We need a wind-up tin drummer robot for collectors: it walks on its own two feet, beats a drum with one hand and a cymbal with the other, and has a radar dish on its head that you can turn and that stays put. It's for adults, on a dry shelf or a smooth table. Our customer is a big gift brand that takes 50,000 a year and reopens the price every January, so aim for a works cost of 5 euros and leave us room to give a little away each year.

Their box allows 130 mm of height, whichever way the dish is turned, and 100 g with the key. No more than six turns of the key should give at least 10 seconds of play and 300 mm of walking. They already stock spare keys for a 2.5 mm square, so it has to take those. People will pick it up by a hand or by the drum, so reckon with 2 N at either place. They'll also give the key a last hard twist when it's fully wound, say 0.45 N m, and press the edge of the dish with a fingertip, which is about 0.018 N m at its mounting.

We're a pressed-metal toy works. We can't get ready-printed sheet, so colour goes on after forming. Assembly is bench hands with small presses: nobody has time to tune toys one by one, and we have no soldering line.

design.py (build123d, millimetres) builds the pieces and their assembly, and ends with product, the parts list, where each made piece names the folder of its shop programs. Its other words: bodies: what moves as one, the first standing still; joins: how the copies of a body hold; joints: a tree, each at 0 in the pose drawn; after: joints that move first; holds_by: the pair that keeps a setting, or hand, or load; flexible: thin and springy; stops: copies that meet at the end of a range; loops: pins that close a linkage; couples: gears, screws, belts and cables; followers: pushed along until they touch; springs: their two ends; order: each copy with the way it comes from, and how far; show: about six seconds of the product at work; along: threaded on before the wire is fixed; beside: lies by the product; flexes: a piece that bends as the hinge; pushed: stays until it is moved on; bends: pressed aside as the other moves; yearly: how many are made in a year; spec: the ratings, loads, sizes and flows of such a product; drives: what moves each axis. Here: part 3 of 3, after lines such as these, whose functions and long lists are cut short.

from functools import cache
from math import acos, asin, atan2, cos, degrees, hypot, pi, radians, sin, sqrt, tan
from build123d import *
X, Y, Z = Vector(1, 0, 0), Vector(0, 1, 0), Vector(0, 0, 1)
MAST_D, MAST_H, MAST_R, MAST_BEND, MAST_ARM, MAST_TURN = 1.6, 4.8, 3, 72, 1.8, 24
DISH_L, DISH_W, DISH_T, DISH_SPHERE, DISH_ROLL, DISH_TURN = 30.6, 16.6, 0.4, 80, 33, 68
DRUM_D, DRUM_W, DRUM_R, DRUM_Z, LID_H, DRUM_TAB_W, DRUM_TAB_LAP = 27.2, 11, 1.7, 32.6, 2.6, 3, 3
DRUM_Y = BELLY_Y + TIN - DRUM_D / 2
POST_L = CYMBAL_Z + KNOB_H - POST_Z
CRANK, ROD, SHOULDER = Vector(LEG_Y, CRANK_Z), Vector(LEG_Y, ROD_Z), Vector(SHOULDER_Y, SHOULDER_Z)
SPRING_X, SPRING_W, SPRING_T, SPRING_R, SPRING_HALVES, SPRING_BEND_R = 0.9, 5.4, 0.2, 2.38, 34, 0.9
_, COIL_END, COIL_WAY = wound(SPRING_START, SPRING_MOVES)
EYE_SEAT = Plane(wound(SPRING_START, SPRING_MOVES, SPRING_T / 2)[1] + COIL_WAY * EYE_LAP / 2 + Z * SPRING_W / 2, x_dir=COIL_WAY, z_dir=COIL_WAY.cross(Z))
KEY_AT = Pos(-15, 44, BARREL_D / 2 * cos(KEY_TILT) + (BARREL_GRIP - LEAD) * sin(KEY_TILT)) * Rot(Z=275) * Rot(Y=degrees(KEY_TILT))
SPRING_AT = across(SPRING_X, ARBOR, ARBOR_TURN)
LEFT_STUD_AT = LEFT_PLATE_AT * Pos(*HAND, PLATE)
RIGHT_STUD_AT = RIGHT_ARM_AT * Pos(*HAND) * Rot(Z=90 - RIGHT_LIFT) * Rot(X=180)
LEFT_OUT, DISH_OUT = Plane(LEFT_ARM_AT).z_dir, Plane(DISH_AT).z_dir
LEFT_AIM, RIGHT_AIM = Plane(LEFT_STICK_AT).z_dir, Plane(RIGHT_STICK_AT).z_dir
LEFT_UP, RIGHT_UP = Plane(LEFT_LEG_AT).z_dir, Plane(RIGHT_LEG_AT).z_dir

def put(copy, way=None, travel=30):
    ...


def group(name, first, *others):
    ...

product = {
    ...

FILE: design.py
    "order": [
        put("Motor frame-1"),
        group("pallet", "Pallet pin-1", put("Pallet-1", -X)), put("@pallet", X),
        put("Star wheel-1", X), put("Crankshaft-1", X),
        group("arbor", "Arbor-1", put("Great wheel-1", X), put("Click-1", X), put("Arbor clip-1", -Z, 12)), put("@arbor", X, 40),
        put("Guide rod-1", X), group("spring", "Mainspring-1", put("Eye rivet-1", -Plane(SPRING_AT * EYE_SEAT.location).z_dir, 5)), put("@spring", X),
        put("Motor cover-1", X),
        group("left leg", "Left leg-1", put("Foot-1", LEFT_UP, 50), put("Shin-1", X)), put("@left leg", X),
        group("right leg", "Right leg-1", put("Foot-2", RIGHT_UP, 50), put("Shin-2", -X)), put("@right leg", -X),
        put("Left eccentric-1", X), put("Right eccentric-1", -X), put("Ring-1", X), put("Ring-2", -X),
        group("rocker", "Rocker-1", put("Shoulder stub-1", LEFT_OUT)),
        group("pivot", "Pivot pin-1", put("Return spring-1", -Z)),  # the spring is captive on the pin before its ends are hooked
        group("hinge", "Arm hinge-1", put("@rocker", X), put("@pivot", Z)), put("@hinge", X), put("Hinge rivet-1", X), put("Hinge rivet-2", X),
        group("drum", "Drum-1", {"put": ["Cymbal post-1"], "path": [-Z * (POST_L + 0.5), X * 20]}, put("Post collar-1", Z), put("Cymbal spring-1", Z),
              put("Cymbal-1", Z), put("Cymbal knob-1", Z)),
        group("front", "Body front-1", put("@drum", -Y), {"put": ["Drum bracket-1"], "path": [-Y * 7, X * 20]}, put("Drum lid-1", X)),
        put("@front", -Y, 40), put("Body back-1", Y, 40),
        group("cap", "Mast-1", put("Mast bush-1", -Z), put("Head cap-1", -Z), put("Friction washer-2", -Z), put("Mast collar-2", -Z)),
        group("hub", "Dish hub-1", put("Dish-1", -DISH_OUT), put("Friction washer-1", -DISH_OUT)),
        group("radar", "@cap", put("Mast collar-1", DISH_OUT), put("@hub", DISH_OUT)),
        group("head", "Head-1", put("Ear-1", X), put("Ear-2", -X), put("Head back-1", Y), put("@radar", Z), put("Neck-1", -Z)), put("@head", Z),
        put("Left side-1", X),
        group("left hand", "Arm plate-1", put("Left stud-1", LEFT_AIM), put("Left stick-1", LEFT_AIM), put("Stick tip-1", LEFT_AIM)),
        put("@left hand", LEFT_OUT), put("Left arm-1", LEFT_OUT),
        group("right hand", "Arm plate-2", put("Right stud-1", X), put("Right stick-1", RIGHT_AIM), put("Stick tip-2", RIGHT_AIM)),
        group("right side", "Arm lever-1", put("Shoulder shaft-1", -X, 40), put("Right side-1", -X), put("@right hand", -X), put("Right arm-1", -X)),
        put("@right side", -X, 50),
        group("key", "Key barrel-1", put("Key wings-1", Plane(KEY_AT).x_dir)), put("@key", Y),
    ],
    "show": [{"move": {"dish": DISH_ROLL}, "seconds": 0.6}, {"move": {"mast": -MAST_TURN, "winding": 720}, "seconds": 1},
             {"move": {"motor": -540}, "seconds": 4.5, "steady": True}],
    "beside": ["Key wings-1", "Key barrel-1"],
    "spec": {
        "size": [None, None, 113],
        "grams": 79,  # an estimate from sheet areas: 74, and 5 for the key
        "loads": [
            {"joint": "dish", "newton_metres": 0.018},
            {"on": "Arm plate-1", "newtons": 2, "way": Z, "at": LEFT_STUD_AT.position},
            {"on": "Arm plate-1", "newtons": 2, "way": -LEFT_OUT, "at": LEFT_STUD_AT.position},
            {"on": "Guide rod-1", "newtons": 80, "way": (SPRING_AT * Pos(-COIL_WAY)).position - SPRING_AT.position, "at": [SPRING_X + SPRING_W / 2, ROD.X, ROD.Y]},
            {"on": "Arm plate-2", "newtons": 2, "way": Z, "at": RIGHT_STUD_AT.position},
            {"on": "Drum-1", "newtons": 2, "way": Z, "at": [0, DRUM_Y, DRUM_Z - DRUM_D / 2]},
        ],
    },
}
